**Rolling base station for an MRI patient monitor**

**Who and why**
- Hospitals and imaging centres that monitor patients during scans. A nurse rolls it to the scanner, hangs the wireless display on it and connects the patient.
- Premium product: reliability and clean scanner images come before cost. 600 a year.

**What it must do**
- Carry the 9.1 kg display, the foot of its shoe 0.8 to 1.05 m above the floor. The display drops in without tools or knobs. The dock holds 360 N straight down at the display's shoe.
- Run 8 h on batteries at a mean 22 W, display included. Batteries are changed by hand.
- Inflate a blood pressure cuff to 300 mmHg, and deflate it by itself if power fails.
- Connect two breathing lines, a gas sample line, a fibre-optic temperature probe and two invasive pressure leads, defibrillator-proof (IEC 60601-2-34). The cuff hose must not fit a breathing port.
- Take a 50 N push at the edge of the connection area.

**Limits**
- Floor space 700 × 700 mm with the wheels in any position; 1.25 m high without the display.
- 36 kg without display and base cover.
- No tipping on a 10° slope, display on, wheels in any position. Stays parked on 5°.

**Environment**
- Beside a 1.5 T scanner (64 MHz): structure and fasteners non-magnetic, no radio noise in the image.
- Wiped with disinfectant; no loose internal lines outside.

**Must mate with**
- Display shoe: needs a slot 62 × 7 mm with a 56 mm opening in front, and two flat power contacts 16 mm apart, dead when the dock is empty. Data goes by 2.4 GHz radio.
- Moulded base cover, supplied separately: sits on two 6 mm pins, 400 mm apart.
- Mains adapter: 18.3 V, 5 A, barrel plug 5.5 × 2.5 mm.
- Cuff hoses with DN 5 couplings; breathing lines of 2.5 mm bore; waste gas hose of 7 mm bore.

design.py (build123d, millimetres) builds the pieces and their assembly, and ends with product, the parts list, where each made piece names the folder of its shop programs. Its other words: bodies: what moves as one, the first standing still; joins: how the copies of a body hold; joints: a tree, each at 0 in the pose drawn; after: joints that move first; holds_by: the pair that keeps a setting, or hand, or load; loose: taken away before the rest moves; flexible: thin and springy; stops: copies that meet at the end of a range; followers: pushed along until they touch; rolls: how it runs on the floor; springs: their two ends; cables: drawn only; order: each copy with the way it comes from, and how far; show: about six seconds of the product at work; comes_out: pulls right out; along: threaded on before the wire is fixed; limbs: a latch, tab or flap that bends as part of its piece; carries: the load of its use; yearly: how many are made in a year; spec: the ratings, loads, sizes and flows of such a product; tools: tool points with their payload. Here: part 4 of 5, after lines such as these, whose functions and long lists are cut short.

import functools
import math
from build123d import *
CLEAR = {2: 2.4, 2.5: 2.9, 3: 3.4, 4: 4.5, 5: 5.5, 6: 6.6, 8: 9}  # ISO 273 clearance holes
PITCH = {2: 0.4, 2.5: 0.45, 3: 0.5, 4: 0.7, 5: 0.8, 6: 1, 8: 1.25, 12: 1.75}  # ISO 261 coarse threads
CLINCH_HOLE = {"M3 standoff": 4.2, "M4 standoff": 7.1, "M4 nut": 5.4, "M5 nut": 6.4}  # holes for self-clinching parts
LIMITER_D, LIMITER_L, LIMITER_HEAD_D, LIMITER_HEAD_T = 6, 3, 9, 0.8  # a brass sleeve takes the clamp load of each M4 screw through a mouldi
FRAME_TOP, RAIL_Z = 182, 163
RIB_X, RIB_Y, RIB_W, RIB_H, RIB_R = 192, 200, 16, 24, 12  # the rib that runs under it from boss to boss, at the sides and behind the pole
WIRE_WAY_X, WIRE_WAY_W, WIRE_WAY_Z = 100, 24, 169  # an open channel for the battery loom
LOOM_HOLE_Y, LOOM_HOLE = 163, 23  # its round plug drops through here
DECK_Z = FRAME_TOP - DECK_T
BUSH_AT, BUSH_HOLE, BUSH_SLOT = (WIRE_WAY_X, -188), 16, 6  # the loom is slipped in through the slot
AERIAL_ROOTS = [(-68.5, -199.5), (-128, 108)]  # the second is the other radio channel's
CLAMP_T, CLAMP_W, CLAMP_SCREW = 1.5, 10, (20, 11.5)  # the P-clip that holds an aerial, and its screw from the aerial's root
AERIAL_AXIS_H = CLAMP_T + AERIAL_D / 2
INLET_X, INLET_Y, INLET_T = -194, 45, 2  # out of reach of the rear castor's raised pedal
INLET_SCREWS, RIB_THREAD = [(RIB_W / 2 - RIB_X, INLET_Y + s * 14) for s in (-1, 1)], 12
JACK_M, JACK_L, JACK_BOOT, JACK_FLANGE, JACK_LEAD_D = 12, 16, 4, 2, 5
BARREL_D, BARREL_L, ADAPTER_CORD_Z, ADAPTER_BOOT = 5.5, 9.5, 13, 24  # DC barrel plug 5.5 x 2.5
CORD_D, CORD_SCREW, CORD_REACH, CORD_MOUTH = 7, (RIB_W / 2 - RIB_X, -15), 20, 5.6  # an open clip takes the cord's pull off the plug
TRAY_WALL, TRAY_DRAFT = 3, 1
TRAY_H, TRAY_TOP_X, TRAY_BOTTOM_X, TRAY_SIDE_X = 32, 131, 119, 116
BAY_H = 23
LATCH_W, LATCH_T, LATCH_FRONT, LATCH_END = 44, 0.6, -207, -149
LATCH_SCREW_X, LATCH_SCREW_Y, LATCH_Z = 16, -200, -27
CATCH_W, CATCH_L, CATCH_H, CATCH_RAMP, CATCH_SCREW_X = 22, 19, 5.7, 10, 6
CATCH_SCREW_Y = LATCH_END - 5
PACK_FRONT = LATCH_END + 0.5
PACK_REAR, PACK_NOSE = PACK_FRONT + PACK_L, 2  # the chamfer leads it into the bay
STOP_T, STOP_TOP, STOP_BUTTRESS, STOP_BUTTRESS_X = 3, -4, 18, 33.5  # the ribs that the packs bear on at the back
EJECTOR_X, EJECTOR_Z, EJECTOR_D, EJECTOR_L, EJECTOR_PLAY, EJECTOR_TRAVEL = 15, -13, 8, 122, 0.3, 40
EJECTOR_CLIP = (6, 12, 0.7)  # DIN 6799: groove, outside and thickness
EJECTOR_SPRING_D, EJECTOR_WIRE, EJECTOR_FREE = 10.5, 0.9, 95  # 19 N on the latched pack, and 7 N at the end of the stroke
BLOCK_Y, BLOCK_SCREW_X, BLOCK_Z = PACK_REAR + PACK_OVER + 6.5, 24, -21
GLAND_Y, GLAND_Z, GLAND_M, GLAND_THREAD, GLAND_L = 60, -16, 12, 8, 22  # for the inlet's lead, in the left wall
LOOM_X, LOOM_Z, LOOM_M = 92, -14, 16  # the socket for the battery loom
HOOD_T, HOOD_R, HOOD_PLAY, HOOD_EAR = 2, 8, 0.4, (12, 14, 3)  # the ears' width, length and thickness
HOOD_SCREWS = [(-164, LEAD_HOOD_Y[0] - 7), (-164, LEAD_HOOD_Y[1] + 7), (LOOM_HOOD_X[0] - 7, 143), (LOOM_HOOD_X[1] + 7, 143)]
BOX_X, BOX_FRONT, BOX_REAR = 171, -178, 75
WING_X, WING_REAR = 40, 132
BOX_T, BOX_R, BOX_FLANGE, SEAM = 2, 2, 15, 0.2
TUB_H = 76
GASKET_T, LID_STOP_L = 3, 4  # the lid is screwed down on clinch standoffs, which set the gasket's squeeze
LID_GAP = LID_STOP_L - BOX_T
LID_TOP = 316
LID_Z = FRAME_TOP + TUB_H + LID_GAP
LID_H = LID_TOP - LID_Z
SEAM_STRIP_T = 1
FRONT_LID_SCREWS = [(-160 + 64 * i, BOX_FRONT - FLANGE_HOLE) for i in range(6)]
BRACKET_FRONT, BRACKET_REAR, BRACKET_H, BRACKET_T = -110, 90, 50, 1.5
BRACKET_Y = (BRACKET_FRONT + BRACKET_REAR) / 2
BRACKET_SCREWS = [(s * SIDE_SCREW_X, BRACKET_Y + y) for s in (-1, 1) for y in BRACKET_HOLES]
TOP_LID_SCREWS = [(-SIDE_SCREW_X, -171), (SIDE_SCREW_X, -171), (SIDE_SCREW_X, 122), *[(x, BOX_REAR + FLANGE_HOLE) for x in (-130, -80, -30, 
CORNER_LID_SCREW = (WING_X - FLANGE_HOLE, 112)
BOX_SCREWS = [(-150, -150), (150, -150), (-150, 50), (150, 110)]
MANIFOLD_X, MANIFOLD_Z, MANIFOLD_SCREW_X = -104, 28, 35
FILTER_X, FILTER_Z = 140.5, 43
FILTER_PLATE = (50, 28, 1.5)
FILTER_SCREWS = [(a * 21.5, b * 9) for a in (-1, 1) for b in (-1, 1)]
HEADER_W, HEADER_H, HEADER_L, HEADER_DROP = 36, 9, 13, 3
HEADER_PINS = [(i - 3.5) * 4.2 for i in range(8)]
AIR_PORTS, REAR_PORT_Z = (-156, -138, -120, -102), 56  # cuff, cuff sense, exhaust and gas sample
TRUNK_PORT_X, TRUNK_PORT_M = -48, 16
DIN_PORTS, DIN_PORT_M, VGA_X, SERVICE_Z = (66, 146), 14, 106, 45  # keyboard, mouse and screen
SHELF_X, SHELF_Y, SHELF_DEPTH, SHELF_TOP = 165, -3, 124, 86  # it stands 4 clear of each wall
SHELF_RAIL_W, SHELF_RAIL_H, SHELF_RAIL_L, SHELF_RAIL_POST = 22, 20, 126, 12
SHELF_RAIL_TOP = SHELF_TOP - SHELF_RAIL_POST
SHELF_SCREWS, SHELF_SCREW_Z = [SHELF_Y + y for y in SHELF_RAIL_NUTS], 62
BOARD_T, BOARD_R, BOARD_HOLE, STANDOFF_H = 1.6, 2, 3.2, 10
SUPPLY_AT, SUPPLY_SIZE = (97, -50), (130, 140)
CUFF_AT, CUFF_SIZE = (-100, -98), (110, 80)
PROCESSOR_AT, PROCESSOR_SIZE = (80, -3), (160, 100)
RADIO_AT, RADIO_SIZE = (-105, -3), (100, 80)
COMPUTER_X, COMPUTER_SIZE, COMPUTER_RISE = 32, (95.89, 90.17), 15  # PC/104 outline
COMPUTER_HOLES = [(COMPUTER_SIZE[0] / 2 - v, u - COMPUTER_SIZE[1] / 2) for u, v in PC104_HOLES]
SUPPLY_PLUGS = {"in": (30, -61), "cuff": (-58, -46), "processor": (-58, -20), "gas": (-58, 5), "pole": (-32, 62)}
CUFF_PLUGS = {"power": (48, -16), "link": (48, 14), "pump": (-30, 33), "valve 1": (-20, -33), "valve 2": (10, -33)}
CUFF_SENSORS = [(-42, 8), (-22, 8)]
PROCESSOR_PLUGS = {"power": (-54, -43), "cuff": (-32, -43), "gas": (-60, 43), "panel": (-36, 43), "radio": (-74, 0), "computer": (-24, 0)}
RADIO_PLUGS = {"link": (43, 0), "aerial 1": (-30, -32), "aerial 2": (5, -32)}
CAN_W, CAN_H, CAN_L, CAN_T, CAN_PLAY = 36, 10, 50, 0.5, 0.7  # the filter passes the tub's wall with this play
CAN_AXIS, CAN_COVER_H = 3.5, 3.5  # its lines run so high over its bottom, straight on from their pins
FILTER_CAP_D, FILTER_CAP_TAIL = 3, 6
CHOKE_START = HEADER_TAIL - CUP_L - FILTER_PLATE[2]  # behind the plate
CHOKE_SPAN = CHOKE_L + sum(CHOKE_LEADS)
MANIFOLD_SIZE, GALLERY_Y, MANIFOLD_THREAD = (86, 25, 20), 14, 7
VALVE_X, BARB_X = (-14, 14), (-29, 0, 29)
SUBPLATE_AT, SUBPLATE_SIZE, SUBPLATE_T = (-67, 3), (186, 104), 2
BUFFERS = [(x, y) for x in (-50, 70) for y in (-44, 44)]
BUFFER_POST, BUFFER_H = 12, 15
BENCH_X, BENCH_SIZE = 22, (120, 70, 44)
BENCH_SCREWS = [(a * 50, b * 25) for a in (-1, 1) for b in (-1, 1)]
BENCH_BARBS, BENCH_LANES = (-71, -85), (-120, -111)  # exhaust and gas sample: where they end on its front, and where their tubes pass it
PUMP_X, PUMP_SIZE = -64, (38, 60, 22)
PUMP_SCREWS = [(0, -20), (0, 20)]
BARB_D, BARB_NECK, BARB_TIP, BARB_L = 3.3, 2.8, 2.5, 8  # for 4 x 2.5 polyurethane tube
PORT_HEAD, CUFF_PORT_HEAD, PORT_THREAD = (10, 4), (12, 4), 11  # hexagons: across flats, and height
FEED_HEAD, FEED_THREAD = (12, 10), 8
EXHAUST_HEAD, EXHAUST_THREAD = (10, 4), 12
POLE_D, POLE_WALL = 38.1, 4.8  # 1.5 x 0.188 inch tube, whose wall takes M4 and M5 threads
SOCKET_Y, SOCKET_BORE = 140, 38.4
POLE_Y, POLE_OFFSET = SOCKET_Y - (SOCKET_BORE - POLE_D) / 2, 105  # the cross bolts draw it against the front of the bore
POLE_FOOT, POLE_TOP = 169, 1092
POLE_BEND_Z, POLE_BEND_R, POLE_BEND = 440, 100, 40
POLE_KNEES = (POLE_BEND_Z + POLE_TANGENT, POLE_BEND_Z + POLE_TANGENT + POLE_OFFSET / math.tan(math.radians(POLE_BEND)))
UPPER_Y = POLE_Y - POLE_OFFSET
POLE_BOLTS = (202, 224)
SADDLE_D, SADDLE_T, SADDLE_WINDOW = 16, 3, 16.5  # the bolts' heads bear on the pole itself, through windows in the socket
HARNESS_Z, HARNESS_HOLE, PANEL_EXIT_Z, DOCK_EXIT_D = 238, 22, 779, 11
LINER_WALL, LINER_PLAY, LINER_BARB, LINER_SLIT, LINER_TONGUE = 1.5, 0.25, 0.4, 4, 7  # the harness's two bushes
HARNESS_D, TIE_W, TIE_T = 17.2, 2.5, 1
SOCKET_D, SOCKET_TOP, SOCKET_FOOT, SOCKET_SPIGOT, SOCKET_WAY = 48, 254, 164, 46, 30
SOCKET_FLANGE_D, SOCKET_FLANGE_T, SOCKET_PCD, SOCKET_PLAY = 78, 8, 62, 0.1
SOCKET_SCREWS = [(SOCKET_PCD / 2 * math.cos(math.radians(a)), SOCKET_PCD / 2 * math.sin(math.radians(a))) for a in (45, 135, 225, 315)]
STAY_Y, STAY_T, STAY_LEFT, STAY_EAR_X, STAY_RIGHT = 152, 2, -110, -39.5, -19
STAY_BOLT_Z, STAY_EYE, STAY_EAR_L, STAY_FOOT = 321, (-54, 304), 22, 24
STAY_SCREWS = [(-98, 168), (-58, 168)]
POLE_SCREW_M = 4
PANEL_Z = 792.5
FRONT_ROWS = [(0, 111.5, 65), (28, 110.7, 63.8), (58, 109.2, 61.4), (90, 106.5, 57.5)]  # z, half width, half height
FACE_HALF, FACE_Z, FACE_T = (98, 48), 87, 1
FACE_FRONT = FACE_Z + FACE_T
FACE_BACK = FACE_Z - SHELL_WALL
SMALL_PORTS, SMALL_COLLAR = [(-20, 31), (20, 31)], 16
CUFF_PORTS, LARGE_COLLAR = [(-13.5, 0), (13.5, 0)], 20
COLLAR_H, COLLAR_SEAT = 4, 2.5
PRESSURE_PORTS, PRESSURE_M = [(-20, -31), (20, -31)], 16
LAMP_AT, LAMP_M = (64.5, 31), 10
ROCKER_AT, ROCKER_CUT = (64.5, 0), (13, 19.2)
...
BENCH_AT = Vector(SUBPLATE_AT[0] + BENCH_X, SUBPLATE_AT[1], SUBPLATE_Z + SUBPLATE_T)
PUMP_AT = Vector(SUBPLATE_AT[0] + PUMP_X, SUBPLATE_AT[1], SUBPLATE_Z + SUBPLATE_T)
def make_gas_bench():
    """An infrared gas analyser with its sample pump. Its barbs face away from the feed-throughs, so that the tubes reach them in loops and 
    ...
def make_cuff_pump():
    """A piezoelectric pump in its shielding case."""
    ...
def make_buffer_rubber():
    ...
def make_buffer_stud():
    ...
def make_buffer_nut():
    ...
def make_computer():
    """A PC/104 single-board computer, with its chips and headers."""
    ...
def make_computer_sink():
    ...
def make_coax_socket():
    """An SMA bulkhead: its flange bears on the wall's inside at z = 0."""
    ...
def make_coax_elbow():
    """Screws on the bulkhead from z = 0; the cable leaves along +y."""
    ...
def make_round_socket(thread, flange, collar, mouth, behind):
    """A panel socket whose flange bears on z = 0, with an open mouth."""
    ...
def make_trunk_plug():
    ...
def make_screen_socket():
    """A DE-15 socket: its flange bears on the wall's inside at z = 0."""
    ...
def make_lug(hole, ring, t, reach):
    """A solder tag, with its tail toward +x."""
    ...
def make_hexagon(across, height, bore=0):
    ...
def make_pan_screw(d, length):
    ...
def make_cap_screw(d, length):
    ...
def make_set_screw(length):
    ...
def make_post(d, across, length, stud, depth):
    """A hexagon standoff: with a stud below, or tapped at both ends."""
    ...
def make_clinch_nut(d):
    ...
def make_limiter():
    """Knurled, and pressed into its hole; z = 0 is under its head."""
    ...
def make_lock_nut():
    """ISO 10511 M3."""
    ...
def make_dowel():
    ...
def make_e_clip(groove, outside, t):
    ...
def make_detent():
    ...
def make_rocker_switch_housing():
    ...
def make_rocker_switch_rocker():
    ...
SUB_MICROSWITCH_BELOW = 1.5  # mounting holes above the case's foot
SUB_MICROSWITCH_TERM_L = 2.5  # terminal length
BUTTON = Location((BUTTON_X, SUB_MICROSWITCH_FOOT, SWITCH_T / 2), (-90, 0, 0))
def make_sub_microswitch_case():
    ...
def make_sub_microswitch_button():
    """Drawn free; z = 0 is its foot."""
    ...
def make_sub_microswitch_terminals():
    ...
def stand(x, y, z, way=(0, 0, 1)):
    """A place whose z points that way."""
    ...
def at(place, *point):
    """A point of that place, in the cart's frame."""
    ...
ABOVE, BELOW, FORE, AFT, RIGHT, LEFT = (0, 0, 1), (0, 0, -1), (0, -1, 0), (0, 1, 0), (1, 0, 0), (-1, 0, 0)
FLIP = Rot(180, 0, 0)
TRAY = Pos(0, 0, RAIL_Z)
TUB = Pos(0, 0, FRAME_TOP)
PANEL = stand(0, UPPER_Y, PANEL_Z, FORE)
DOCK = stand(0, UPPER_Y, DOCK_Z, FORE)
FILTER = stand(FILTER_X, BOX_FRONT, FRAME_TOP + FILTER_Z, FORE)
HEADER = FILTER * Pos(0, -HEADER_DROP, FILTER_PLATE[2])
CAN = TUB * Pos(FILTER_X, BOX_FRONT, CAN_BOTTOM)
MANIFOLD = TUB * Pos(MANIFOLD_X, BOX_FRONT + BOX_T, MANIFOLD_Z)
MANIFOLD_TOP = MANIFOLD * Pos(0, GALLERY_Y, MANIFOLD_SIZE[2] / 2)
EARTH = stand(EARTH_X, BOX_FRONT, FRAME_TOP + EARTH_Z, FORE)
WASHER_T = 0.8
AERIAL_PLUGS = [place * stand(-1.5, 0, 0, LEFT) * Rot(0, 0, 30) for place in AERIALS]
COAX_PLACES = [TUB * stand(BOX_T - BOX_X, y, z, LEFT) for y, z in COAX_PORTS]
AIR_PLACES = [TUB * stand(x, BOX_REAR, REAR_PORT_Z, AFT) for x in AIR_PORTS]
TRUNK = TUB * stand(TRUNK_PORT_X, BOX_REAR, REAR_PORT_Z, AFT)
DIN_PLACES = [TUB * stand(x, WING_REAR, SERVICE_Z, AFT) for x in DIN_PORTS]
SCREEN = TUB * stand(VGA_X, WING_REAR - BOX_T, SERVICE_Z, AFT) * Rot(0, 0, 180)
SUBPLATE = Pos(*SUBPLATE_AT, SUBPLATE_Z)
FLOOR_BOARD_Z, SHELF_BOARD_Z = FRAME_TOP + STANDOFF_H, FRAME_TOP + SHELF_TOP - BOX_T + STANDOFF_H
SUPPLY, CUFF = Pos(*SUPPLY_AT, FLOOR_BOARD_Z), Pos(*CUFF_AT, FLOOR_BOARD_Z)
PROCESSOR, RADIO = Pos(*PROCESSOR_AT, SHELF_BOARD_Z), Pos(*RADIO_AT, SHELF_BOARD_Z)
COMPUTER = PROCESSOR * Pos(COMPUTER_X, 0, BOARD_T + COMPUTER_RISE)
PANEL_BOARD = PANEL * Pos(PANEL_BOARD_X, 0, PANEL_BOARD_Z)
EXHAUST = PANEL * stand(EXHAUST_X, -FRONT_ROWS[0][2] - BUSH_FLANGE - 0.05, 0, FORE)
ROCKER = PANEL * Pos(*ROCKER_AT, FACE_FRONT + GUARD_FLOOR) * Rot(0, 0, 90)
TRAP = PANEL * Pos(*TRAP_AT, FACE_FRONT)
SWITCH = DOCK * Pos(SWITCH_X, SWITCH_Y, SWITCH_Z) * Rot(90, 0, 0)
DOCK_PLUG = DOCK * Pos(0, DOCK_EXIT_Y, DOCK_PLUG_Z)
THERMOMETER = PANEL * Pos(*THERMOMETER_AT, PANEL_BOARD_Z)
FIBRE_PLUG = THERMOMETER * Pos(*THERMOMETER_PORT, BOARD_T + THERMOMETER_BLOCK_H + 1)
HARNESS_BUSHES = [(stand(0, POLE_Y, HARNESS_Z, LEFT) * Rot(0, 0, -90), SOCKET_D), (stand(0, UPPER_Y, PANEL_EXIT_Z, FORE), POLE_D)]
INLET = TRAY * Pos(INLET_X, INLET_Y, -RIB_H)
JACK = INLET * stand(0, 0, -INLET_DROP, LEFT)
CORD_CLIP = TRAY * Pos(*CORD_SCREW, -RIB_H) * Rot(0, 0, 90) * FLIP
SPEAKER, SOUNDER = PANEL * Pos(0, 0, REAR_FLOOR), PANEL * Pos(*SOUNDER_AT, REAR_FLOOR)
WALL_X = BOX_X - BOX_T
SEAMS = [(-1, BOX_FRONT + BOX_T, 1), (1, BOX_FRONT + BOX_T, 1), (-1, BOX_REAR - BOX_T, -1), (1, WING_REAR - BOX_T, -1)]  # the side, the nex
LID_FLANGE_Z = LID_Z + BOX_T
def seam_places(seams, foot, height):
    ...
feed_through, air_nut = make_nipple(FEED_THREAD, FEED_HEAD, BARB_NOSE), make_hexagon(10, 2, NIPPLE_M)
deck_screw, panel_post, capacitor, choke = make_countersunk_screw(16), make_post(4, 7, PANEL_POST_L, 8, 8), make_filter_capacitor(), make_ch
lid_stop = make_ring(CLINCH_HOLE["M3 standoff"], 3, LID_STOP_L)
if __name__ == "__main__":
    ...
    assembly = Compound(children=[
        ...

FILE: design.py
        *[TRAY * Pos(x, LATCH_END, LATCH_Z + LATCH_T) * make_latch_catch() for x in BAYS],  # Latch catch
        *[TRAY * stand(x + s * CATCH_SCREW_X, CATCH_SCREW_Y, LATCH_Z, BELOW) * make_pan_screw(2.5, 6) for x in BAYS for s in (-1, 1)],  # Catch screw
        *[TRAY * Pos(x, y, LATCH_Z + LATCH_T) * make_pan_screw(2.9, 6.5) for x, y in LATCH_SCREWS],  # Leaf screw
        *[TRAY * Pos(x, BLOCK_Y, BLOCK_Z) * make_contact_block() for x in BAYS],  # Battery connector
        *[TRAY * Pos(x, y, BLOCK_Z + 3) * make_pan_screw(2.9, 9.5) for x, y in BLOCK_SCREWS],  # Connector screw
        *[TRAY * Pos(x, PACK_FRONT, -BAY_H) * make_battery_pack() for x in BAYS],  # Battery pack
        *[TRAY * stand(x, PACK_REAR, EJECTOR_Z, AFT) * make_ejector() for x in EJECTORS],  # Ejector
        *[TRAY * stand(x, EJECTOR_CLIP_Y, EJECTOR_Z, AFT) * Rot(0, 0, 90) * make_e_clip(*EJECTOR_CLIP) for x in EJECTORS],  # Ejector clip
        *[TRAY * stand(x, EJECTOR_SPRING_Y, EJECTOR_Z, AFT) * make_ring(EJECTOR_SPRING_D, EJECTOR_SPRING_D - 2 * EJECTOR_WIRE, EJECTOR_SPRING_L) for x in EJECTORS],  # Ejector spring
        TRAY * GLAND * make_gland(),  # Inlet gland-1
        TRAY * GLAND * Pos(0, 0, -TRAY_WALL * (1 + TRAY_LEAN) - 3) * make_hexagon(15, 3, GLAND_M),  # Gland nut-1
        INLET * make_inlet_bracket(),  # Inlet bracket-1
        *[TRAY * stand(x, y, -RIB_H - INLET_T, BELOW) * make_pan_screw(4, 10) for x, y in INLET_SCREWS],  # Inlet screw
        JACK * make_charge_jack(),  # Charge jack-1
        JACK * Pos(0, 0, -INLET_T - 2) * make_hexagon(14, 2, JACK_M),  # Jack nut-1
        JACK * make_adapter_plug(),  # Adapter plug-1
        CORD_CLIP * make_cord_clip(),  # Cord clip-1
        CORD_CLIP * Pos(0, 0, 2 * CLAMP_T) * make_pan_screw(4, 10),  # Cord clip screw-1
        TRAY * LOOM_SOCKET * make_round_socket(LOOM_M, 20, 12, 12, 14),  # Loom socket-1
        TRAY * LOOM_SOCKET * Pos(0, 0, -TRAY_WALL - 2.5) * make_hexagon(19, 2.5, LOOM_M),  # Loom socket nut-1
        TRAY * LOOM_SOCKET * make_trunk_plug(),  # Loom plug-1
        TRAY * make_lead_hood(),  # Lead hood-1
        TRAY * make_loom_hood(),  # Loom hood-1
        *[TRAY * stand(x, y, -HOOD_EAR[2], BELOW) * make_pan_screw(4, 10) for x, y in HOOD_SCREWS],  # Hood screw

        TUB * make_tub(),  # Tub-1
        TUB * Pos(WING_X, 0, 0) * make_wing_wall(1, TUB_H, CLINCH_HOLE["M3 standoff"]),  # Tub wing wall-1
        *[place * make_seam_strip(TUB_H) for place in seam_places(SEAMS, FRAME_TOP, TUB_H)],  # Tub seam strip
        *[TUB * Pos(x, y, BOX_T) * make_clinch_nut(5) for x, y in BOX_SCREWS],  # Box nut
        *[stand(x, y, DECK_Z, BELOW) * make_pan_screw(5, 10) for x, y in BOX_SCREWS],  # Box screw
        *[TUB * Pos(x, y, 0) * make_ring(CLINCH_HOLE["M3 standoff"], 3, STANDOFF_H) for x, y in FLOOR_POSTS],  # Floor standoff
        SUPPLY * make_board(SUPPLY_SIZE, corners(SUPPLY_SIZE)),  # Supply board-1
        CUFF * make_board(CUFF_SIZE, corners(CUFF_SIZE)),  # Cuff board-1
        *[Pos(x, y, FLOOR_BOARD_Z + BOARD_T) * make_pan_screw(3, 6) for x, y in FLOOR_POSTS],  # Floor board screw
        MANIFOLD * make_manifold(),  # Manifold-1
        *[MANIFOLD * stand(s * MANIFOLD_SCREW_X, -BOX_T, 0, FORE) * make_pan_screw(3, 8) for s in (-1, 1)],  # Manifold screw
        *[MANIFOLD * stand(s * MANIFOLD_SIZE[0] / 2, GALLERY_Y, 0, (s, 0, 0)) * make_set_screw(5) for s in (-1, 1)],  # Gallery plug
        *[MANIFOLD_TOP * Pos(x, 0, 0) * make_valve() for x in VALVE_X],  # Dump valve
        *[MANIFOLD_TOP * Pos(x, 0, 0) * make_hose_tail() for x in BARB_X],  # Hose tail
        EARTH * make_ring(9, 4.3, WASHER_T),  # Bonding washer-1
        EARTH * Pos(0, 0, WASHER_T) * make_pan_screw(4, 6),  # Bonding screw-1
        EARTH * Pos(0, 0, -BOX_T) * FLIP * make_clinch_nut(4),  # Bonding nut-1
        FILTER * make_filter_plate(),  # Filter plate-1
        HEADER * make_filter_header(),  # Filter header-1
        HEADER * make_battery_plug(),  # Battery plug-1
        *[FILTER * Pos(x, y, FILTER_PLATE[2]) * make_pan_screw(3, 10) for x, y in FILTER_SCREWS],  # Filter screw
        *[FILTER * Pos(x, y, -BOX_T) * FLIP * make_lock_nut() for x, y in FILTER_SCREWS],  # Filter nut
        CAN * make_filter_can(),  # Filter can-1
        CAN * Pos(0, 0, CAN_H) * make_filter_cover(),  # Filter cover-1
        *[CAN * stand(x, CAN_L, CAN_AXIS, AFT) * Rot(0, 0, 180) * capacitor for x in HEADER_PINS],  # Filter capacitor
        *[CAN * stand(x, CHOKE_START + CHOKE_SPAN / 2, CAN_AXIS, (FORE, AFT)[k % 2]) * choke for k, x in enumerate(HEADER_PINS)],  # Choke
        *[place * make_coax_socket() for place in COAX_PLACES],  # Coax socket
        *[place * Pos(0, 0, BOX_T) * make_hexagon(7.9, 1.8, 6.34) for place in COAX_PLACES],  # Coax nut
        *[place * Pos(0, 0, 5.5) * make_coax_elbow() for place in COAX_PLACES],  # Coax elbow
        *[place * feed_through for place in AIR_PLACES],  # Air feed-through
        *[place * Pos(0, 0, -BOX_T - 2) * air_nut for place in AIR_PLACES],  # Feed-through nut
        TRUNK * make_round_socket(TRUNK_PORT_M, 20, 12, 12, 14),  # Pole harness socket-1
        TRUNK * Pos(0, 0, -BOX_T - 2.5) * make_hexagon(19, 2.5, TRUNK_PORT_M),  # Harness socket nut-1
        TRUNK * make_trunk_plug(),  # Pole harness plug-1
        *[place * make_round_socket(DIN_PORT_M, 17, 2, 9.6, 14) for place in DIN_PLACES],  # Keyboard socket
        *[place * Pos(0, 0, -BOX_T - 2.5) * make_hexagon(17, 2.5, DIN_PORT_M) for place in DIN_PLACES],  # Keyboard socket nut
        SCREEN * make_screen_socket(),  # Screen socket-1
        *[SCREEN * Pos(s * 12.5, 0, BOX_T) * make_post(3, 5.5, 5, 6, 3.5) for s in (-1, 1)],  # Jack screw
        *[SUBPLATE * Pos(x, y, -BUFFER_H - BUFFER_POST) * make_ring(CLINCH_HOLE["M4 standoff"], 4, BUFFER_POST) for x, y in BUFFERS],  # Mount standoff
        *[SUBPLATE * Pos(x, y, -BUFFER_H) * make_buffer_stud() for x, y in BUFFERS],  # Mount stud
        *[SUBPLATE * Pos(x, y, -BUFFER_H) * make_buffer_rubber() for x, y in BUFFERS],  # Mount rubber
        *[SUBPLATE * Pos(x, y, -BUFFER_H) * make_buffer_nut() for x, y in BUFFERS],  # Mount nut
        SUBPLATE * make_subplate(),  # Subplate-1
        *[SUBPLATE * Pos(x, y, SUBPLATE_T) * make_pan_screw(4, 6) for x, y in BUFFERS],  # Mount screw
        Pos(BENCH_AT) * make_gas_bench(),  # Gas bench-1
        Pos(PUMP_AT) * make_cuff_pump(),  # Cuff pump-1
        *[SUBPLATE * stand(x, y, 0, BELOW) * make_pan_screw(3, 6) for x, y in shifted(BENCH_SCREWS, BENCH_X) + shifted(PUMP_SCREWS, PUMP_X)],  # Subplate screw
        *[TUB * Pos(s * WALL_X, SHELF_Y, SHELF_RAIL_TOP) * Rot(0, 0, 90 - 90 * s) * make_shelf_rail() for s in (-1, 1)],  # Shelf rail
        *[TUB * Pos(x, y, SHELF_RAIL_TOP - BOX_T) * make_ring(CLINCH_HOLE["M4 standoff"], 4, SHELF_RAIL_POST) for x, y in SHELF_SLOTS],  # Rail standoff
        TUB * Pos(0, 0, SHELF_TOP - BOX_T) * make_shelf(),  # Shelf-1
        *[TUB * Pos(x, y, SHELF_TOP) * make_pan_screw(4, 10) for x, y in SHELF_SLOTS],  # Shelf top screw
        *[TUB * stand(s * (BOX_X - 2 * BOX_T), y, SHELF_SCREW_Z, (-s, 0, 0)) * make_clinch_nut(4) for s in (-1, 1) for y in SHELF_SCREWS],  # Shelf nut
        *[TUB * stand(s * BOX_X, y, SHELF_SCREW_Z, (s, 0, 0)) * make_pan_screw(4, 6) for s in (-1, 1) for y in SHELF_SCREWS],  # Shelf screw
        *[Pos(x, y, SHELF_BOARD_Z - STANDOFF_H) * make_ring(CLINCH_HOLE["M3 standoff"], 3, STANDOFF_H) for x, y in SHELF_POSTS],  # Shelf standoff
        RADIO * make_board(RADIO_SIZE, corners(RADIO_SIZE)),  # Radio board-1
        PROCESSOR * make_board(PROCESSOR_SIZE, PROCESSOR_HOLES),  # Processor board-1
        *[Pos(x, y, SHELF_BOARD_Z + BOARD_T) * make_pan_screw(3, 6) for x, y in SHELF_POSTS[:6]],  # Shelf board screw
        *[COMPUTER * Pos(x, y, -COMPUTER_RISE) * make_post(3, 5.5, COMPUTER_RISE, 6, 6) for x, y in COMPUTER_HOLES],  # Computer post
        COMPUTER * make_computer(),  # Computer-1
        COMPUTER * make_computer_sink(),  # Computer heat sink-1
        *[COMPUTER * Pos(x, y, BOARD_T) * make_pan_screw(3, 6) for x, y in COMPUTER_HOLES],  # Computer screw
        *[Pos(x, y, LID_Z - LID_STOP_L) * lid_stop for x, y in TOP_LID_SCREWS + BRACKET_SCREWS + [CORNER_LID_SCREW]],  # Tub stop
        *[Pos(x, y, LID_FLANGE_Z) * FLIP * lid_stop for x, y in FRONT_LID_SCREWS],  # Lid stop
        TUB * Pos(0, 0, TUB_H + (LID_GAP - GASKET_T) / 2) * make_lid_gasket(),  # Lid gasket-1
        Pos(0, 0, LID_TOP) * make_lid(),  # Lid-1
        Pos(WING_X, 0, LID_TOP) * make_wing_wall(-1, LID_H, CLEAR[3]),  # Lid wing wall-1
        *[place * make_seam_strip(LID_H) for place in seam_places(SEAMS[2:], LID_Z, LID_H)],  # Lid seam strip
        *[Pos(0, 0, LID_TOP) * Location(side(x)) * make_step_strip() for x in (-WALL_X, WALL_X - SEAM_STRIP_T)],  # Step strip
        *[Pos(x, y, LID_FLANGE_Z) * make_pan_screw(3, 6) for x, y in TOP_LID_SCREWS + [CORNER_LID_SCREW]],  # Lid screw
        *[TUB * stand(x, y, TUB_H - BOX_T, BELOW) * make_cap_screw(3, 6) for x, y in FRONT_LID_SCREWS],  # Front lid screw
        *[Pos(s * (BOX_X + BOX_FLANGE), BRACKET_Y, LID_FLANGE_Z) * Rot(0, 0, 90 - 90 * s) * make_side_bracket() for s in (-1, 1)],  # Side bracket
        *[Pos(x, y, LID_FLANGE_Z + BRACKET_T) * make_pan_screw(3, 8) for x, y in BRACKET_SCREWS],  # Bracket screw
        Pos(-BOX_X - BOX_FLANGE, BRACKET_FRONT, LID_FLANGE_Z + 2 * BRACKET_T) * make_finger_strip(),  # Finger strip-1

        Pos(0, SOCKET_Y, FRAME_TOP) * make_pole_socket(),  # Pole socket-1
        *[Pos(x, SOCKET_Y + y, FRAME_TOP + SOCKET_FLANGE_T) * make_cap_screw(8, 25) for x, y in SOCKET_SCREWS],  # Socket screw
        Pos(0, POLE_Y, POLE_FOOT) * make_pole(),  # Pole-1
        *[stand(0, POLE_Y + POLE_D / 2, z, AFT) * make_saddle(POLE_D) for z in POLE_BOLTS],  # Pole saddle
        *[stand(0, SOCKET_Y - SOCKET_D / 2, z, FORE) * make_saddle(SOCKET_D) for z in POLE_BOLTS],  # Socket saddle
        *[stand(0, POLE_Y + POLE_D / 2 + SADDLE_T, z, AFT) * make_cap_screw(6, 60) for z in POLE_BOLTS],  # Cross bolt
        *[stand(0, SOCKET_Y - SOCKET_D / 2 - SADDLE_T, z, FORE) * make_hexagon(10, 7, 6) for z in POLE_BOLTS],  # Cross bolt nut
        HARNESS_BUSHES[0][0] * make_harness_bush(SOCKET_D),  # Harness bush-1
        HARNESS_BUSHES[1][0] * make_harness_bush(POLE_D),  # Panel bush-1
        *[place * Pos(0, 0, d / 2 + LINER_TONGUE - TIE_W) * make_cable_tie() for place, d in HARNESS_BUSHES],  # Cable tie

        DOCK * Pos(0, DOCK_EXIT_Y, POLE_D / 2) * make_dock_bush(),  # Dock bush-1
        DOCK_PLUG * make_dock_socket(),  # Dock socket-1
        DOCK_PLUG * make_dock_plug(),  # Dock plug-1
        Pos(0, UPPER_Y, POLE_TOP) * make_pole_cap(),  # Pole cap-1
        Pos(0, STAY_Y, FRAME_TOP) * make_pole_stay(),  # Pole stay-1
        *[Pos(x, y, FRAME_TOP + STAY_T) * make_pan_screw(5, 16) for x, y in STAY_SCREWS],  # Stay screw
        stand(STAY_EAR_X + STAY_T, POLE_Y, STAY_BOLT_Z, RIGHT) * make_stay_spacer(),  # Stay spacer-1
        stand(STAY_EAR_X, POLE_Y, STAY_BOLT_Z, LEFT) * make_pan_screw(POLE_SCREW_M, 25),  # Stay bolt-1

        PANEL * make_rear_shell(),  # Rear shell-1
        *[PANEL * Pos(0, y, 0) * make_panel_yoke() for y in YOKES],  # Panel yoke
        *[PANEL * Pos(x, y, YOKE_FACE) * make_pan_screw(2.9, 16) for x, y in YOKE_SCREWS],  # Yoke screw
        *[PANEL * Pos(x, y, YOKE_BACK) * FLIP * make_cap_screw(YOKE_M, 14) for x, y in PANEL_POLE_SCREWS],  # Panel pole screw
        SPEAKER * make_sounder(SPEAKER_D, SPEAKER_EARS, SPEAKER_TAGS),  # Alarm speaker-1
        SOUNDER * make_sounder(SOUNDER_D, SOUNDER_EARS, SOUNDER_TAGS),  # Backup sounder-1
        *[PANEL * Pos(x, y, PANEL_BOARD_Z + SOUNDER_EAR_T) * make_pan_screw(2.9, 9.5) for x, y in SOUNDER_SCREWS],  # Sounder screw
        PANEL_BOARD * make_board(PANEL_BOARD_SIZE, corners(PANEL_BOARD_SIZE)),  # Pressure board-1
        *[PANEL_BOARD * Pos(x, y, BOARD_T) * make_pan_screw(2.9, 9.5) for x, y in corners(PANEL_BOARD_SIZE)],  # Pressure board screw
        THERMOMETER * make_thermometer(),  # Thermometer-1
        *[THERMOMETER * Pos(x, y, BOARD_T) * make_pan_screw(2.9, 9.5) for x, y in corners(THERMOMETER_SIZE)],  # Thermometer screw
        FIBRE_PLUG * make_fibre_plug(),  # Fibre plug-1
        PANEL * make_front_shell(),  # Front shell-1
        *[PANEL * Pos(x, y, PANEL_POST_Z) * FLIP * make_ring(5, 4, 6, -6) for x, y in PANEL_POSTS],  # Shell insert
        *[PANEL * Pos(x, y, PANEL_POST_Z - k * PANEL_POST_L) * FLIP * panel_post for k in (0, 1) for x, y in PANEL_POSTS],  # Panel post
        *[PANEL * Pos(x, y, YOKE_BACK - LIMITER_L) * FLIP * make_limiter() for x, y in PANEL_POSTS],  # Shell limiter
        *[PANEL * Pos(x, y, YOKE_BACK - LIMITER_L - LIMITER_HEAD_T) * FLIP * make_pan_screw(4, 20) for x, y in PANEL_POSTS],  # Shell screw
        PANEL * Pos(0, 0, FACE_Z) * make_faceplate(),  # Faceplate-1
        *[PANEL * Pos(x, y, FACE_FRONT) * make_collar(SMALL_COLLAR, PORT_HEAD) for x, y in SMALL_PORTS],  # Small collar
        *[PANEL * Pos(x, y, FACE_FRONT) * make_collar(LARGE_COLLAR, CUFF_PORT_HEAD) for x, y in CUFF_PORTS],  # Large collar
        *[PANEL * Pos(x, y, FACE_FRONT + COLLAR_SEAT) * make_nipple(PORT_THREAD, PORT_HEAD, BARB_NOSE) for x, y in SMALL_PORTS],  # Air port
        *[PANEL * Pos(x, y, FACE_FRONT + COLLAR_SEAT) * make_nipple(PORT_THREAD, CUFF_PORT_HEAD, COUPLING_NOSE) for x, y in CUFF_PORTS],  # Cuff port
        *[PANEL * Pos(x, y, FACE_BACK - 2) * air_nut for x, y in SMALL_PORTS + CUFF_PORTS],  # Air port nut
        *[PANEL * Pos(x, y, FACE_FRONT) * make_pressure_socket() for x, y in PRESSURE_PORTS],  # Pressure socket
        *[PANEL * Pos(x, y, FACE_FRONT) * make_pressure_insert() for x, y in PRESSURE_PORTS],  # Pressure socket insert
        *[PANEL * Pos(x, y, FACE_BACK - 2.5) * make_hexagon(19, 2.5, PRESSURE_M) for x, y in PRESSURE_PORTS],  # Pressure socket nut
        PANEL * Pos(*LAMP_AT, FACE_FRONT) * make_lamp_bezel(),  # Power lamp-1
        PANEL * Pos(*LAMP_AT, FACE_FRONT) * make_lamp_lens(),  # Lamp lens-1
        PANEL * Pos(*LAMP_AT, FACE_BACK - 2) * make_hexagon(12, 2, LAMP_M),  # Lamp nut-1
        PANEL * Pos(*ROCKER_AT, FACE_FRONT) * make_rocker_guard(),  # Rocker guard-1
        ROCKER * make_rocker_switch_housing(),  # Power switch-1
        ROCKER * make_rocker_switch_rocker(),  # Power rocker-1
        PANEL * Pos(*FIBRE_AT, FACE_FRONT) * make_fibre_socket(),  # Fibre socket-1
        TRAP * make_trap_holder(),  # Trap holder-1
        TRAP * make_water_trap(),  # Water trap-1
        TRAP * make_trap_cap(),  # Trap cap-1
        EXHAUST * make_exhaust_bush(),  # Exhaust bush-1
        EXHAUST * make_nipple(EXHAUST_THREAD, EXHAUST_HEAD, EXHAUST_NOSE),  # Exhaust nipple-1
        EXHAUST * Pos(0, 0, -2 * BUSH_FLANGE - BUSH_GROOVE - 2) * air_nut,  # Exhaust nut-1

        DOCK * make_dock_body(),  # Dock body-1
        DOCK * Pos(0, CAP_Y, DOWEL_SEAT - DOWEL_L) * make_dowel(),  # Dock dowel-1
        DOCK * Pos(0, CAP_Y, 0) * make_dock_cap(),  # Dock collar cap-1
        *[DOCK * Pos(x, CAP_Y + y, CAP_SEAT) * FLIP * make_cap_screw(5, 20) for x, y in CAP_SCREWS],  # Collar screw
        DOCK * Pos(0, 0, DOCK_FACE) * make_dock_plate(),  # Dock plate-1
        *[DOCK * Pos(x, y, CRADLE_Z) * make_detent() for x, y in DETENTS],  # Dock detent
        DOCK * Pos(0, 0, CRADLE_Z) * make_dock_cradle(),  # Dock cradle-1
        *[DOCK * Pos(x, y, CLAMP_GAP) * FLIP * make_cap_screw(3, 55) for x, y in CRADLE_SCREWS],  # Cradle screw
        DOCK * make_contact_carrier(),  # Contact carrier-1
        *[DOCK * stand(s * CARRIER_SCREW_X, CARRIER_SCREW_SEAT, CARRIER_SCREW_Z, FORE) * make_cap_screw(4, 16) for s in (-1, 1)],  # Carrier screw
        *[DOCK * Pos(x, y, CRADLE_Z - CONTACT_SIZE[2]) * make_dock_contact() for x, y in CONTACTS],  # Dock contact
        *[DOCK * Pos(x, y, CARRIER_WALL) * make_ring(SLEEVE_D, M2_BORE, SLEEVE_L) for x, y in CONTACT_SCREWS],  # Contact sleeve
        *[DOCK * Pos(x, y, CARRIER_WALL - TAG_T) * Rot(0, 0, 0 if x > 0 else 180) * make_lug(M2_BORE, TAG_D, TAG_T, 5.5) for x, y in CONTACT_SCREWS],  # Contact tag
        *[DOCK * Pos(x, y, CARRIER_WALL - TAG_T - WAVE_T) * make_ring(TAG_D, M2_BORE, WAVE_T) for x, y in CONTACT_SCREWS],  # Contact washer
        *[DOCK * Pos(x, y, CARRIER_WALL - TAG_T - WAVE_T) * FLIP * make_pan_screw(2, 12) for x, y in CONTACT_SCREWS],  # Contact screw
        DOCK * Pos(0, PLUNGER_Y, PLUNGER_TIP) * make_dock_plunger(),  # Dock plunger-1
        DOCK * Pos(0, PLUNGER_Y, SPRING_SEAT) * make_ring(SPRING_D, SPRING_D - 2 * SPRING_WIRE, SPRING_L),  # Plunger spring-1
        DOCK * Pos(0, PLUNGER_Y, CARRIER_WALL - CLIP_T) * make_e_clip(CLIP_GROOVE, CLIP_D, CLIP_T),  # Plunger clip-1
        SWITCH * make_sub_microswitch_case(),  # Dock switch-1
        SWITCH * make_sub_microswitch_terminals(),  # Dock switch terminals-1
        SWITCH * BUTTON * make_sub_microswitch_button(),  # Dock switch button-1
        *[SWITCH * Pos(x, 0, SWITCH_T) * make_pan_screw(2, 10) for x in SWITCH_HOLES],  # Switch screw
    ])


# ---------------------------------------------------------------- cables and tubes

def run(d, finish, *points):
    """A cable along straight lengths between the points, bent at 3.2 diameters or at a point's fourth number."""
    radii = [tuple(p)[3] if len(tuple(p)) > 3 else 3.2 * d for p in points]
    points = [Vector(*tuple(p)[:3]) for p in points]
    legs = [b - a for a, b in zip(points, points[1:])]
    wants = [0, *[r * math.tan(math.radians(a.get_angle(b) / 2)) for r, a, b in zip(radii[1:], legs, legs[1:])], 0]
    through = []
    for k, leg in enumerate(legs):
        way, share = leg.normalized(), min(1, leg.length / (wants[k] + wants[k + 1] + 1e-9))
        start, end = points[k] + way * wants[k] * share, points[k + 1] - way * wants[k + 1] * share
        through += [["cart", list(p), list(way)] for p in ([start, end] if (end - start).length > 0.5 else [end if k == len(legs) - 1 else start])]
    return {"d": d, "finish": finish, "through": through}


def pad(board, place):
    return at(board, *place, BOARD_T)


def over(point, z):
    return Vector(point.X, point.Y, z)


def hop(d, finish, a, b, z, *between):
    """Up from one board, across at the height z, and down on another."""
    return run(d, finish, a, over(a, z), *between, over(b, z), b)


def riser(d, finish, a, b, y):
    """From a board on the floor, past the shelf's edge at y, to a board on the shelf."""
    low, high = FRAME_TOP + 60, SHELF_BOARD_Z + 22
    start = [a] if abs(a.Y - y) < 3 else [a, over(a, low), (a.X + 20, y, low)]
    return run(d, finish, *start, over(Vector(start[-1]), high), over(b, high), b)


def up_the_pole(dy, dz):
    """The way of one strand of the harness, from the hole in the socket to under the panel."""
    x, kink = -dz, dy * math.tan(math.radians(POLE_BEND / 2))
    return [(x, POLE_Y + dy, HARNESS_Z + dz), (x, POLE_Y + dy, POLE_KNEES[0] + kink, POLE_BEND_R), (x, UPPER_Y + dy, POLE_KNEES[1] + kink, POLE_BEND_R)]


def to_the_panel(d, finish, start, dy, dz, out, *rest):
    """From the box's rear wall, up the pole, forward out of it to the panel's z = out, and on through the panel's points."""
    leave = PANEL_EXIT_Z + dy
    return run(d, finish, start, (start.X, POLE_Y + dy, HARNESS_Z + dz), *up_the_pole(dy, dz), (-dz, UPPER_Y + dy, leave), (-dz, UPPER_Y - out, leave), *[at(PANEL, *p) for p in rest])


def to_a_sounder(side, tags, above, *way):
    """Two leads side by side, right or left of the panel's cable, to a sounder's two tags."""
    return [to_the_panel(1.2, finish, at(TRUNK, 4 * side, s, 34), 0.7 * s - 5.2, -4.2 * side, 35, *[(x, y + s, z) for x, y, z in (*way, (*tags, above), (*tags, SOUNDER_TAG_Z))])
            for s, finish in ((1, RED), (-1, BLACK))]


def to_the_dock(finish, s):
    """Up the pole and past the dock, and back down in a loop to the socket behind its bush."""
    start, dy, dz, behind = at(TRUNK, 0, -4 * s, 34), -2.5, 6.5 * s, 2 + POLE_WALL - POLE_D / 2
    loop = ((-8 * s, -40, 3), (-8 * s, DOCK_SLACK, 3), (-1.5 * s, DOCK_SLACK, behind), (-1.5 * s, DOCK_EXIT_Y, behind), (-1.5 * s, DOCK_EXIT_Y, DOCK_PLUG_Z - DOCK_PLUG_SIZE[2]))
    return run(1.8, finish, start, (start.X, POLE_Y + dy, HARNESS_Z + dz), *up_the_pole(dy, dz), (-dz, UPPER_Y + 8, PANEL_EXIT_Z - 20), (-dz, UPPER_Y + 8, PANEL_EXIT_Z + 20), *[at(DOCK, *p) for p in loop])


def in_the_dock(finish, *points):
    return run(1.4, finish, *[at(DOCK, *p) for p in points])


def in_the_panel(d, finish, start, plug, *loop):
    """From a part on the faceplate back into its service loop, and from the loop's end down to the pressure board."""
    x, y = PANEL_BOARD_X + plug[0], plug[1]
    return run(d, finish, *[at(PANEL, *p) for p in (start, (*start[:2], loop[0][2]), *loop[:-1], (x, y, loop[-1]), (x, y, PANEL_BOARD_Z + BOARD_T))])


def folded(k, s):
    """The loop of the left or right port's line, in the upper (s = 1) or the lower part of the shell."""
    x, y, z = LOOP_FOLDS[k]
    return (x, s * y, LOOP_Z), (x, s * y, z), z


def loom_pin(k, z):
    return at(TRAY * LOOM_SOCKET, 4 * math.cos(k * math.pi / 4), 4 * math.sin(k * math.pi / 4), z)


def battery_lead(k, finish):
    """One lead of the loom: from the battery plug along the box's front, down through the deck, back along the wire way, and down to the round plug."""
    start, end, low, lane = at(HEADER, HEADER_PINS[k], -14, HEADER_L + 4.5), loom_pin(k, 34), WIRE_WAY_Z + 3, WIRE_WAY_X + 2.2 * (k - 3.5)
    x, y = BUSH_AT[0] + 4 * math.cos(k * math.pi / 4), BUSH_AT[1] + 4 * math.sin(k * math.pi / 4)
    drop = (end.X + 6, LOOM_HOLE_Y + 4 + 3 * math.sin(k * math.pi / 4))
    return run(1.8, finish, start, over(start, start.Z - 6), (128 + 0.3 * (start.X - FILTER_X), y - 3, FRAME_TOP + 8 + k % 2), (x, y, FRAME_TOP + 8 + k % 2), (x, y, low), (lane, y + 30, low),
               (lane, LOOM_HOLE_Y - 30, low), (*drop, low), (end.X, drop[1], end.Z), end)


def tray_lead(k, finish, *start):
    """From a contact's tag or the gland to the loom's socket; those from the left pass under the ejectors."""
    end, lane, under, last = loom_pin(k, -14), STOP_Y + STOP_BUTTRESS + 7 + 2 * k, RAIL_Z + TRAY_WALL + 3.5 - TRAY_H, start[-1]
    across = [(-EJECTOR_X - 10, lane, under), (EJECTOR_X + 10, lane, under), (end.X, lane + 6, end.Z)] if last.X < 0 else [(end.X, end.Y - 12, end.Z)]
    return run(1.8, finish, *start, (last.X, lane, last.Z), *across, end)


TUBE, BLACK, RED, ORANGE, GREY = "#e6dcc0 plastic", "black rubber", "red plastic", "orange plastic", "grey rubber"
LOOM = (RED, ORANGE, BLACK, RED, ORANGE, BLACK, RED, BLACK)  # plus, thermistor and return of each pack, then the adapter
TRAY_TAGS = [*[[at(TRAY, bay + x, BLOCK_Y + 9, BLOCK_Z + 7)] for bay in BAYS for x in (-8, 0, 8)], *[[at(TRAY * GLAND, x, 0, z) for z in (-GLAND_THREAD, -GLAND_THREAD - 7)] for x in (1, -1)]]
CORD_HELD = at(CORD_CLIP, 0, -CORD_REACH, CLAMP_T + CORD_D / 2)
FEED_IN, FEED_OUT = -FEED_THREAD - BARB_L, FEED_HEAD[1] + BARB_L
RISER_Y = SHELF_Y - SHELF_DEPTH / 2 - 5
BENCH_FRONT = BENCH_AT.Y - BENCH_SIZE[1] / 2 - BARB_L
COMMON, MAKE = ((SWITCH_X + x, PLUNGER_Y, SWITCH_Z - SUB_MICROSWITCH_BELOW - SUB_MICROSWITCH_TERM_L + 0.5) for x in SWITCH_TAGS)
PORT_END = FACE_FRONT + COLLAR_SEAT - PORT_THREAD - BARB_L
PORT_Z = FRAME_TOP + REAR_PORT_Z
TAILS = [at(MANIFOLD_TOP, x, 0, HOSE_TAIL_H) for x in BARB_X]
PUMP_BARB, PUMP_LEAD = PUMP_AT + Vector(-8, -PUMP_SIZE[1] / 2 - BARB_L, PUMP_SIZE[2] / 2), PUMP_AT + Vector(8, -PUMP_SIZE[1] / 2 - 4, PUMP_SIZE[2] / 2)
BENCH_PLUGS = [BENCH_AT + Vector(BENCH_SIZE[0] / 2 + 5, y, 24) for y in (-16, 6)]
SERVICE_ENDS = [at(DIN_PLACES[0], 0, 0, -14), at(SCREEN, 0, 0, -10), at(DIN_PLACES[1], 0, 0, -14)]
COAX_ENDS = [at(place, 0, 15, 16) for place in COAX_PLACES]
EXIT_Y = PANEL_EXIT_Z - PANEL_Z
TRAP_BARB = (TRAP_AT[0], TRAP_HEAD_Y, FACE_FRONT + TRAP_FLOOR - 2 - BARB_L)
SOUNDER_TAG_Z = PANEL_BOARD_Z + SOUNDER_EAR_T + SOUNDER_TAG_H
CUFF_LOOPS = [((-62, -22, 46), (-72, 6, 57)), ((64, -20, 46), (60, 22, 57))]

# Rails. No axis has a drive, so there is no stop button; the rocker switches every load. All power coils are air-cored, so the magnet's field doesn't saturate them.
#   DC in: 18.3 V 5 A from the outside adapter, by the grey cord to the charge jack, its lead, the loom, the filter chamber and fuse F3 of the supply board. The processor is told of mains and of charging.
#   Packs: 2 x 14.8 V 120 Wh, by red (plus), black (return) and orange (thermistor) leads the same way to F1 and F2; each charges at 0.8 A to 16.8 V through the supply board.
#     Down to 13 V they give 218 Wh; the mean draw with losses and cuff cycles is 22 W, which makes 9.9 h when they are new. Under 11.4 V on the bus all loads are cut off, until it is back at 12.4 V.
#   Bus: 12.6 to 18 V behind three diodes. Dock: bus, 2 A fuse F4, a MOSFET that is on only while the 5 V is, choke, pole harness, the dock's plug, the plunger switch, right contact; the left contact is the return.
#   12 V 1.5 A, within 5% until the packs are down to 13 V: gas bench, the alarm speaker's amplifier, cuff board (5 V on board), and through its guard's switch and three MOSFETs the pump and the two dump valves.
#   5 V 2.5 A: processor board and computer, radio board (3.3 V on board); behind a resettable fuse, the pressure board, thermometer and power lamp.
#   Floating 5 V 80 mA, made on the pressure board behind its 5 kV barrier: the two pressure sockets, each behind a switch that limits it to 26 mA, and the two breathing sensors. The sockets' cables have 5 kV jackets.
#   Rocker: its ON contact (red) starts the converters, and a latch on the supply board keeps them on until its OFF contact (orange) closes. A broken lead or a loose plug neither stops the monitor nor mutes it.
#   Alarms: the processor sets tone and volume of the amplifier, which drives the speaker in the panel (IEC 60601-1-8). If the 5 V fails or the watchdog runs out, a supercapacitor on the supply board
#     drives the backup sounder in the panel and a buzzer in the box. Speaker and sounder each have two leads up the pole.
#   Sensors: two cuff sensors on the cuff board, one for its controller and one for its guard, which cuts off pump and valves at 330 mmHg; the pressure board and the thermometer report by RS-485.
CABLES = [
    # the adapter's cord, and the jack's lead to the tray
    run(CORD_D, "#6b655f rubber", start := at(JACK, 0, -ADAPTER_BOOT, ADAPTER_CORD_Z), start - Vector(0, 8, 0), CORD_HELD + Vector(0, 12, 0), CORD_HELD - Vector(0, 12, 0),
        (-227, -60, 131), (-227, -150, 131), (-251, -189, 131), (-256, -205, 131), (-272, -232, 112), (-280, -250, 60), (-279, -268, 3.5), (-266, -400, 3.5)),
    run(JACK_LEAD_D, BLACK, at(JACK, 0, 0, -JACK_L - JACK_BOOT), at(JACK, 0, 0, -JACK_L - JACK_BOOT - 13), at(TRAY * GLAND, 0, 0, GLAND_L + 13), at(TRAY * GLAND, 0, 0, -GLAND_THREAD)),
    # battery bays and gland to the tray's socket, and the loom from there to the battery plug
    *[tray_lead(k, finish, *start) for k, (finish, start) in enumerate(zip(LOOM, TRAY_TAGS))],
    *[battery_lead(k, finish) for k, finish in enumerate(LOOM)],
    # from the capacitors' pins, behind the filter chamber, to the supply board
    *[run(1.8, finish, start := at(CAN, x, CAN_L + FILTER_CAP_TAIL, CAN_AXIS), start + Vector(0, 4, 0), over(end := pad(SUPPLY, (SUPPLY_PLUGS["in"][0] + 5.08 * (k - 3.5), SUPPLY_PLUGS["in"][1])), start.Z), over(end, end.Z + 10.5))
      for k, (x, finish) in enumerate(zip(HEADER_PINS, LOOM))],
    # between the boards
    hop(4, GREY, pad(SUPPLY, SUPPLY_PLUGS["cuff"]), pad(CUFF, CUFF_PLUGS["power"]), FRAME_TOP + 40),
    riser(4, GREY, pad(SUPPLY, SUPPLY_PLUGS["processor"]), pad(PROCESSOR, PROCESSOR_PLUGS["power"]), RISER_Y),
    riser(4, GREY, pad(CUFF, CUFF_PLUGS["link"]), pad(PROCESSOR, PROCESSOR_PLUGS["cuff"]), RISER_Y),
    hop(4, GREY, pad(PROCESSOR, PROCESSOR_PLUGS["radio"]), pad(RADIO, RADIO_PLUGS["link"]), SHELF_BOARD_Z + 22),
    hop(2.4, GREY, pad(PROCESSOR, PROCESSOR_PLUGS["computer"]), at(COMPUTER, -42.5, 0, BOARD_T + 6), LID_TOP - 4),
    run(3.5, GREY, start := pad(SUPPLY, SUPPLY_PLUGS["gas"]), over(start, BENCH_PLUGS[0].Z), (start.X, BENCH_PLUGS[0].Y, BENCH_PLUGS[0].Z), BENCH_PLUGS[0]),
    run(3, GREY, start := pad(PROCESSOR, PROCESSOR_PLUGS["gas"]), over(start, SHELF_BOARD_Z + 22), (start.X, 64, SHELF_BOARD_Z + 22), (start.X + 14, 64, PORT_Z + 14), (start.X + 14, BENCH_PLUGS[1].Y, BENCH_PLUGS[1].Z), BENCH_PLUGS[1]),
    run(4, GREY, start := at(TRUNK, 0, 3, -14), (start.X, 46, start.Z), ((end := pad(SUPPLY, SUPPLY_PLUGS["pole"])).X, 46, start.Z), over(end, start.Z), end),
    run(3, GREY, start := at(TRUNK, 0, -3, -14), (start.X, 49, start.Z), ((end := pad(PROCESSOR, PROCESSOR_PLUGS["panel"])).X + 14, 49, start.Z), (end.X + 14, 64, start.Z + 20), (end.X + 4, 64, SHELF_BOARD_Z + 22), over(end, SHELF_BOARD_Z + 22), end),
    *[run(3.5, GREY, start := at(COMPUTER, x, COMPUTER_SIZE[1] / 2 - 2, BOARD_T + 3), (start.X, 64, start.Z), (end.X, 64, end.Z), end) for x, end in zip((-30, -6, 30), SERVICE_ENDS)],
    # pump and valves, two leads each
    *[run(1.4, finish, start := PUMP_LEAD + Vector(x, 0, 0), over(end := pad(CUFF, CUFF_PLUGS["pump"]) + Vector(x, 0, 0), start.Z), end) for x, finish in ((-1.25, RED), (1.25, BLACK))],
    *[hop(1.4, finish, at(MANIFOLD_TOP, valve + x, 0, VALVE_H), pad(CUFF, CUFF_PLUGS[f"valve {k + 1}"]) + Vector(x, 0, 0), FRAME_TOP + 73) for k, valve in enumerate(VALVE_X) for x, finish in ((-1.25, RED), (1.25, BLACK))],
    # radios to the bulkheads, and on to the aerials
    *[run(2.5, BLACK, start := pad(RADIO, RADIO_PLUGS[f"aerial {k + 1}"]), over(start, start.Z + 18), (start.X, RISER_Y, start.Z + 18), (start.X, RISER_Y, PORT_Z + 10),
          (-155, (end := at(place, 0, 0, -6)).Y, PORT_Z + 10), (-155, end.Y, end.Z), end) for k, place in enumerate(COAX_PLACES)],

    run(2.5, BLACK, COAX_ENDS[0], COAX_ENDS[0] + Vector(0, 14, 0), (-203, -114, 201), (-201, -106, 219), (-180, -112, 219), (-176, -152, 186), (-176, -181, 183.5), (-152, -181, 183.5),
        (-136, AERIAL_ROOTS[0][1], 186), (-100, AERIAL_ROOTS[0][1], FRAME_TOP + AERIAL_AXIS_H), at(AERIAL_PLUGS[0], 0, 0, 9)),
    run(2.5, BLACK, COAX_ENDS[1], COAX_ENDS[1] + Vector(0, 12, 0), (-198, -92, 242), (-192, 0, 244), (-184, 80, 200), (-184, AERIAL_ROOTS[1][1], FRAME_TOP + AERIAL_AXIS_H), at(AERIAL_PLUGS[1], 0, 0, 9)),
    # air inside the box
    run(4, TUBE, PUMP_BARB, PUMP_BARB + Vector(0, -40, 0), (TAILS[1].X, -120, PORT_Z + 12), over(TAILS[1], PORT_Z + 12), TAILS[1]),
    run(4, TUBE, TAILS[0], over(TAILS[0], PORT_Z + 12), (AIR_PORTS[0] + 6, -120, PORT_Z + 4), (AIR_PORTS[0], -50, PORT_Z), at(AIR_PLACES[0], 0, 0, FEED_IN)),
    hop(4, TUBE, TAILS[2], pad(CUFF, CUFF_SENSORS[1]), PORT_Z + 16),
    run(4, TUBE, at(AIR_PLACES[1], 0, 0, FEED_IN), (AIR_PORTS[1], -50, PORT_Z), over(end := pad(CUFF, CUFF_SENSORS[0]), PORT_Z - 6), end),
    run(4, TUBE, at(AIR_PLACES[2], 0, 0, FEED_IN), (BENCH_LANES[0], BENCH_FRONT - 20, PORT_Z), (BENCH_BARBS[0], BENCH_FRONT - 20, PORT_Z), (BENCH_BARBS[0], BENCH_FRONT, PORT_Z)),
    run(4, TUBE, start := at(AIR_PLACES[3], 0, 0, FEED_IN), start - Vector(0, 5, 0), (BENCH_LANES[1], start.Y - 19, PORT_Z), (BENCH_LANES[1], BENCH_FRONT - 13, PORT_Z),
        (BENCH_BARBS[1], BENCH_FRONT - 13, PORT_Z), (BENCH_BARBS[1], BENCH_FRONT, PORT_Z)),
    # up the pole: two cuff tubes, exhaust, gas sample, the panel's cable, and two leads each for speaker, sounder and dock
    *[to_the_panel(4, TUBE, at(AIR_PLACES[k], 0, 0, FEED_OUT), dy, dz, 45, *CUFF_LOOPS[k], (*CUFF_PORTS[k], LOOP_Z), (*CUFF_PORTS[k], PORT_END)) for k, (dy, dz) in enumerate(((6.5, 0), (3.5, -5)))],
    to_the_panel(4, TUBE, at(AIR_PLACES[2], 0, 0, FEED_OUT), 3.5, 5, 40, (EXHAUST_X, EXIT_Y, 40), (EXHAUST_X, EXIT_Y, 0), (EXHAUST_X, EXHAUST_THREAD + BARB_L + BUSH_FLANGE - FRONT_ROWS[0][2] - 5, 0)),
    to_the_panel(4, TUBE, at(AIR_PLACES[3], 0, 0, FEED_OUT), 0, 0, 51, (-88, -30, 51), (-92, 10, 51), (*TRAP_BARB[:2], 52), TRAP_BARB),
    to_the_panel(4.5, GREY, at(TRUNK, 0, 0, 34), -4.6, 0, 41, (x := PANEL_BOARD_X + PANEL_PLUGS["trunk"][0], y := PANEL_PLUGS["trunk"][1], 41), (x, y, PANEL_BOARD_Z + BOARD_T)),
    *to_a_sounder(1, SPEAKER_TAGS, -15, (21, -22, 35), (23, -16, -9)),
    *to_a_sounder(-1, SOUNDER_AT, 0, (-46, -20, 30), (-46, 14, 12)),
    to_the_dock(RED, 1),
    to_the_dock(BLACK, -1),
    # the dock's own leads, from its plug
    in_the_dock(RED, (-1.5, DOCK_EXIT_Y, DOCK_PLUG_Z + DOCK_PLUG_SIZE[2] / 2), (-1.5, DOCK_EXIT_Y, 18), COMMON),
    in_the_dock(BLACK, (1.5, DOCK_EXIT_Y, DOCK_PLUG_Z + DOCK_PLUG_SIZE[2] / 2), (1.5, DOCK_EXIT_Y, 22.5), (-3, -7.5, 23), (-CONTACT_X - 4.5, -6, 23), (-CONTACT_X - 4.5, CONTACT_SCREW_Y, CARRIER_WALL - TAG_T)),
    in_the_dock(RED, MAKE, (CONTACT_X + 4.5, CONTACT_SCREW_Y, MAKE[2]), (CONTACT_X + 4.5, CONTACT_SCREW_Y, CARRIER_WALL - TAG_T)),
    # faceplate to the pressure board
    *[in_the_panel(4, TUBE, (*port, PORT_END), PANEL_SENSORS[k], *folded(k, 1)) for k, port in enumerate(SMALL_PORTS)],
    *[in_the_panel(3.5, GREY, (*port, FACE_FRONT - 16), PANEL_PLUGS[f"pressure {k + 1}"], *folded(k, -1)) for k, port in enumerate(PRESSURE_PORTS)],
    *[in_the_panel(1.4, finish, (ROCKER_AT[0], y := ROCKER_AT[1] + 7 * s, FACE_FRONT + GUARD_FLOOR - 20), shifted([PANEL_PLUGS["rocker"]], 0, 2.5 * s)[0], (LEAD_LOOP_X, y, LOOP_Z), (LEAD_LOOP_X, y, -2), 36)
      for s, finish in zip((-1, 0, 1), (ORANGE, BLACK, RED))],
    *[in_the_panel(1.4, finish, (LAMP_AT[0], y := LAMP_AT[1] + 2 * s, FACE_FRONT - 22), shifted([PANEL_PLUGS["lamp"]], 0, 1.25 * s)[0], (LEAD_LOOP_X, y, LOOP_Z), (LEAD_LOOP_X, y + 6, -8), 22)
      for s, finish in zip((-1, 1), (BLACK, RED))],
    # the probe's fibre to the thermometer, in a loop with bends of R 25, and the thermometer's cable
    run(2.2, ORANGE, at(PANEL, *FIBRE_AT, FACE_FRONT - 16), *[(*at(PANEL, *p), 25) for p in ((*FIBRE_AT, 46), (68, 24, 42), (-66, 31, 38))], (*at(FIBRE_PLUG, 0, 0, FIBRE_PLUG_L + 25), 25), at(FIBRE_PLUG, 0, 0, FIBRE_PLUG_L)),
    run(3, GREY, start := at(THERMOMETER, *THERMOMETER_PLUG, BOARD_T + 7), (start.X, UPPER_Y - 27, start.Z), ((end := pad(PANEL_BOARD, PANEL_PLUGS["thermometer"])).X, UPPER_Y - 27, end.Z), end),
]


# ---------------------------------------------------------------- the product

def made(name, material, finish, folder=None, **more):
    return {name: {"folder": folder or name.lower().replace(" ", "_").replace("-", "_"), "material": material, "finish": finish, **more}}


def unit(sold_as, material, finish, grams, *threads):
    return {"bought": sold_as, "material": material, "finish": finish, "grams": grams, **({"threads": list(threads)} if threads else {})}


def thread(male, d, start, end, pitch=None):
    """Along z if its ends are numbers."""
    ends = [list(p) if isinstance(p, tuple) else [0, 0, p] for p in (start, end)]
    return {"male": male, "d": d, "pitch": pitch or PITCH[d], "from": ends[0], "to": ends[1]}


def standard(size, *names):
    return {name: {"bought": size, "material": "stainless steel 316", "finish": "stainless"} for name in names}


def panel_nut(size, d, pitch, height, grams):
    return unit(f"thin panel nut {size}, brass", "brass", "tin", grams, thread(False, d, 0, height, pitch))
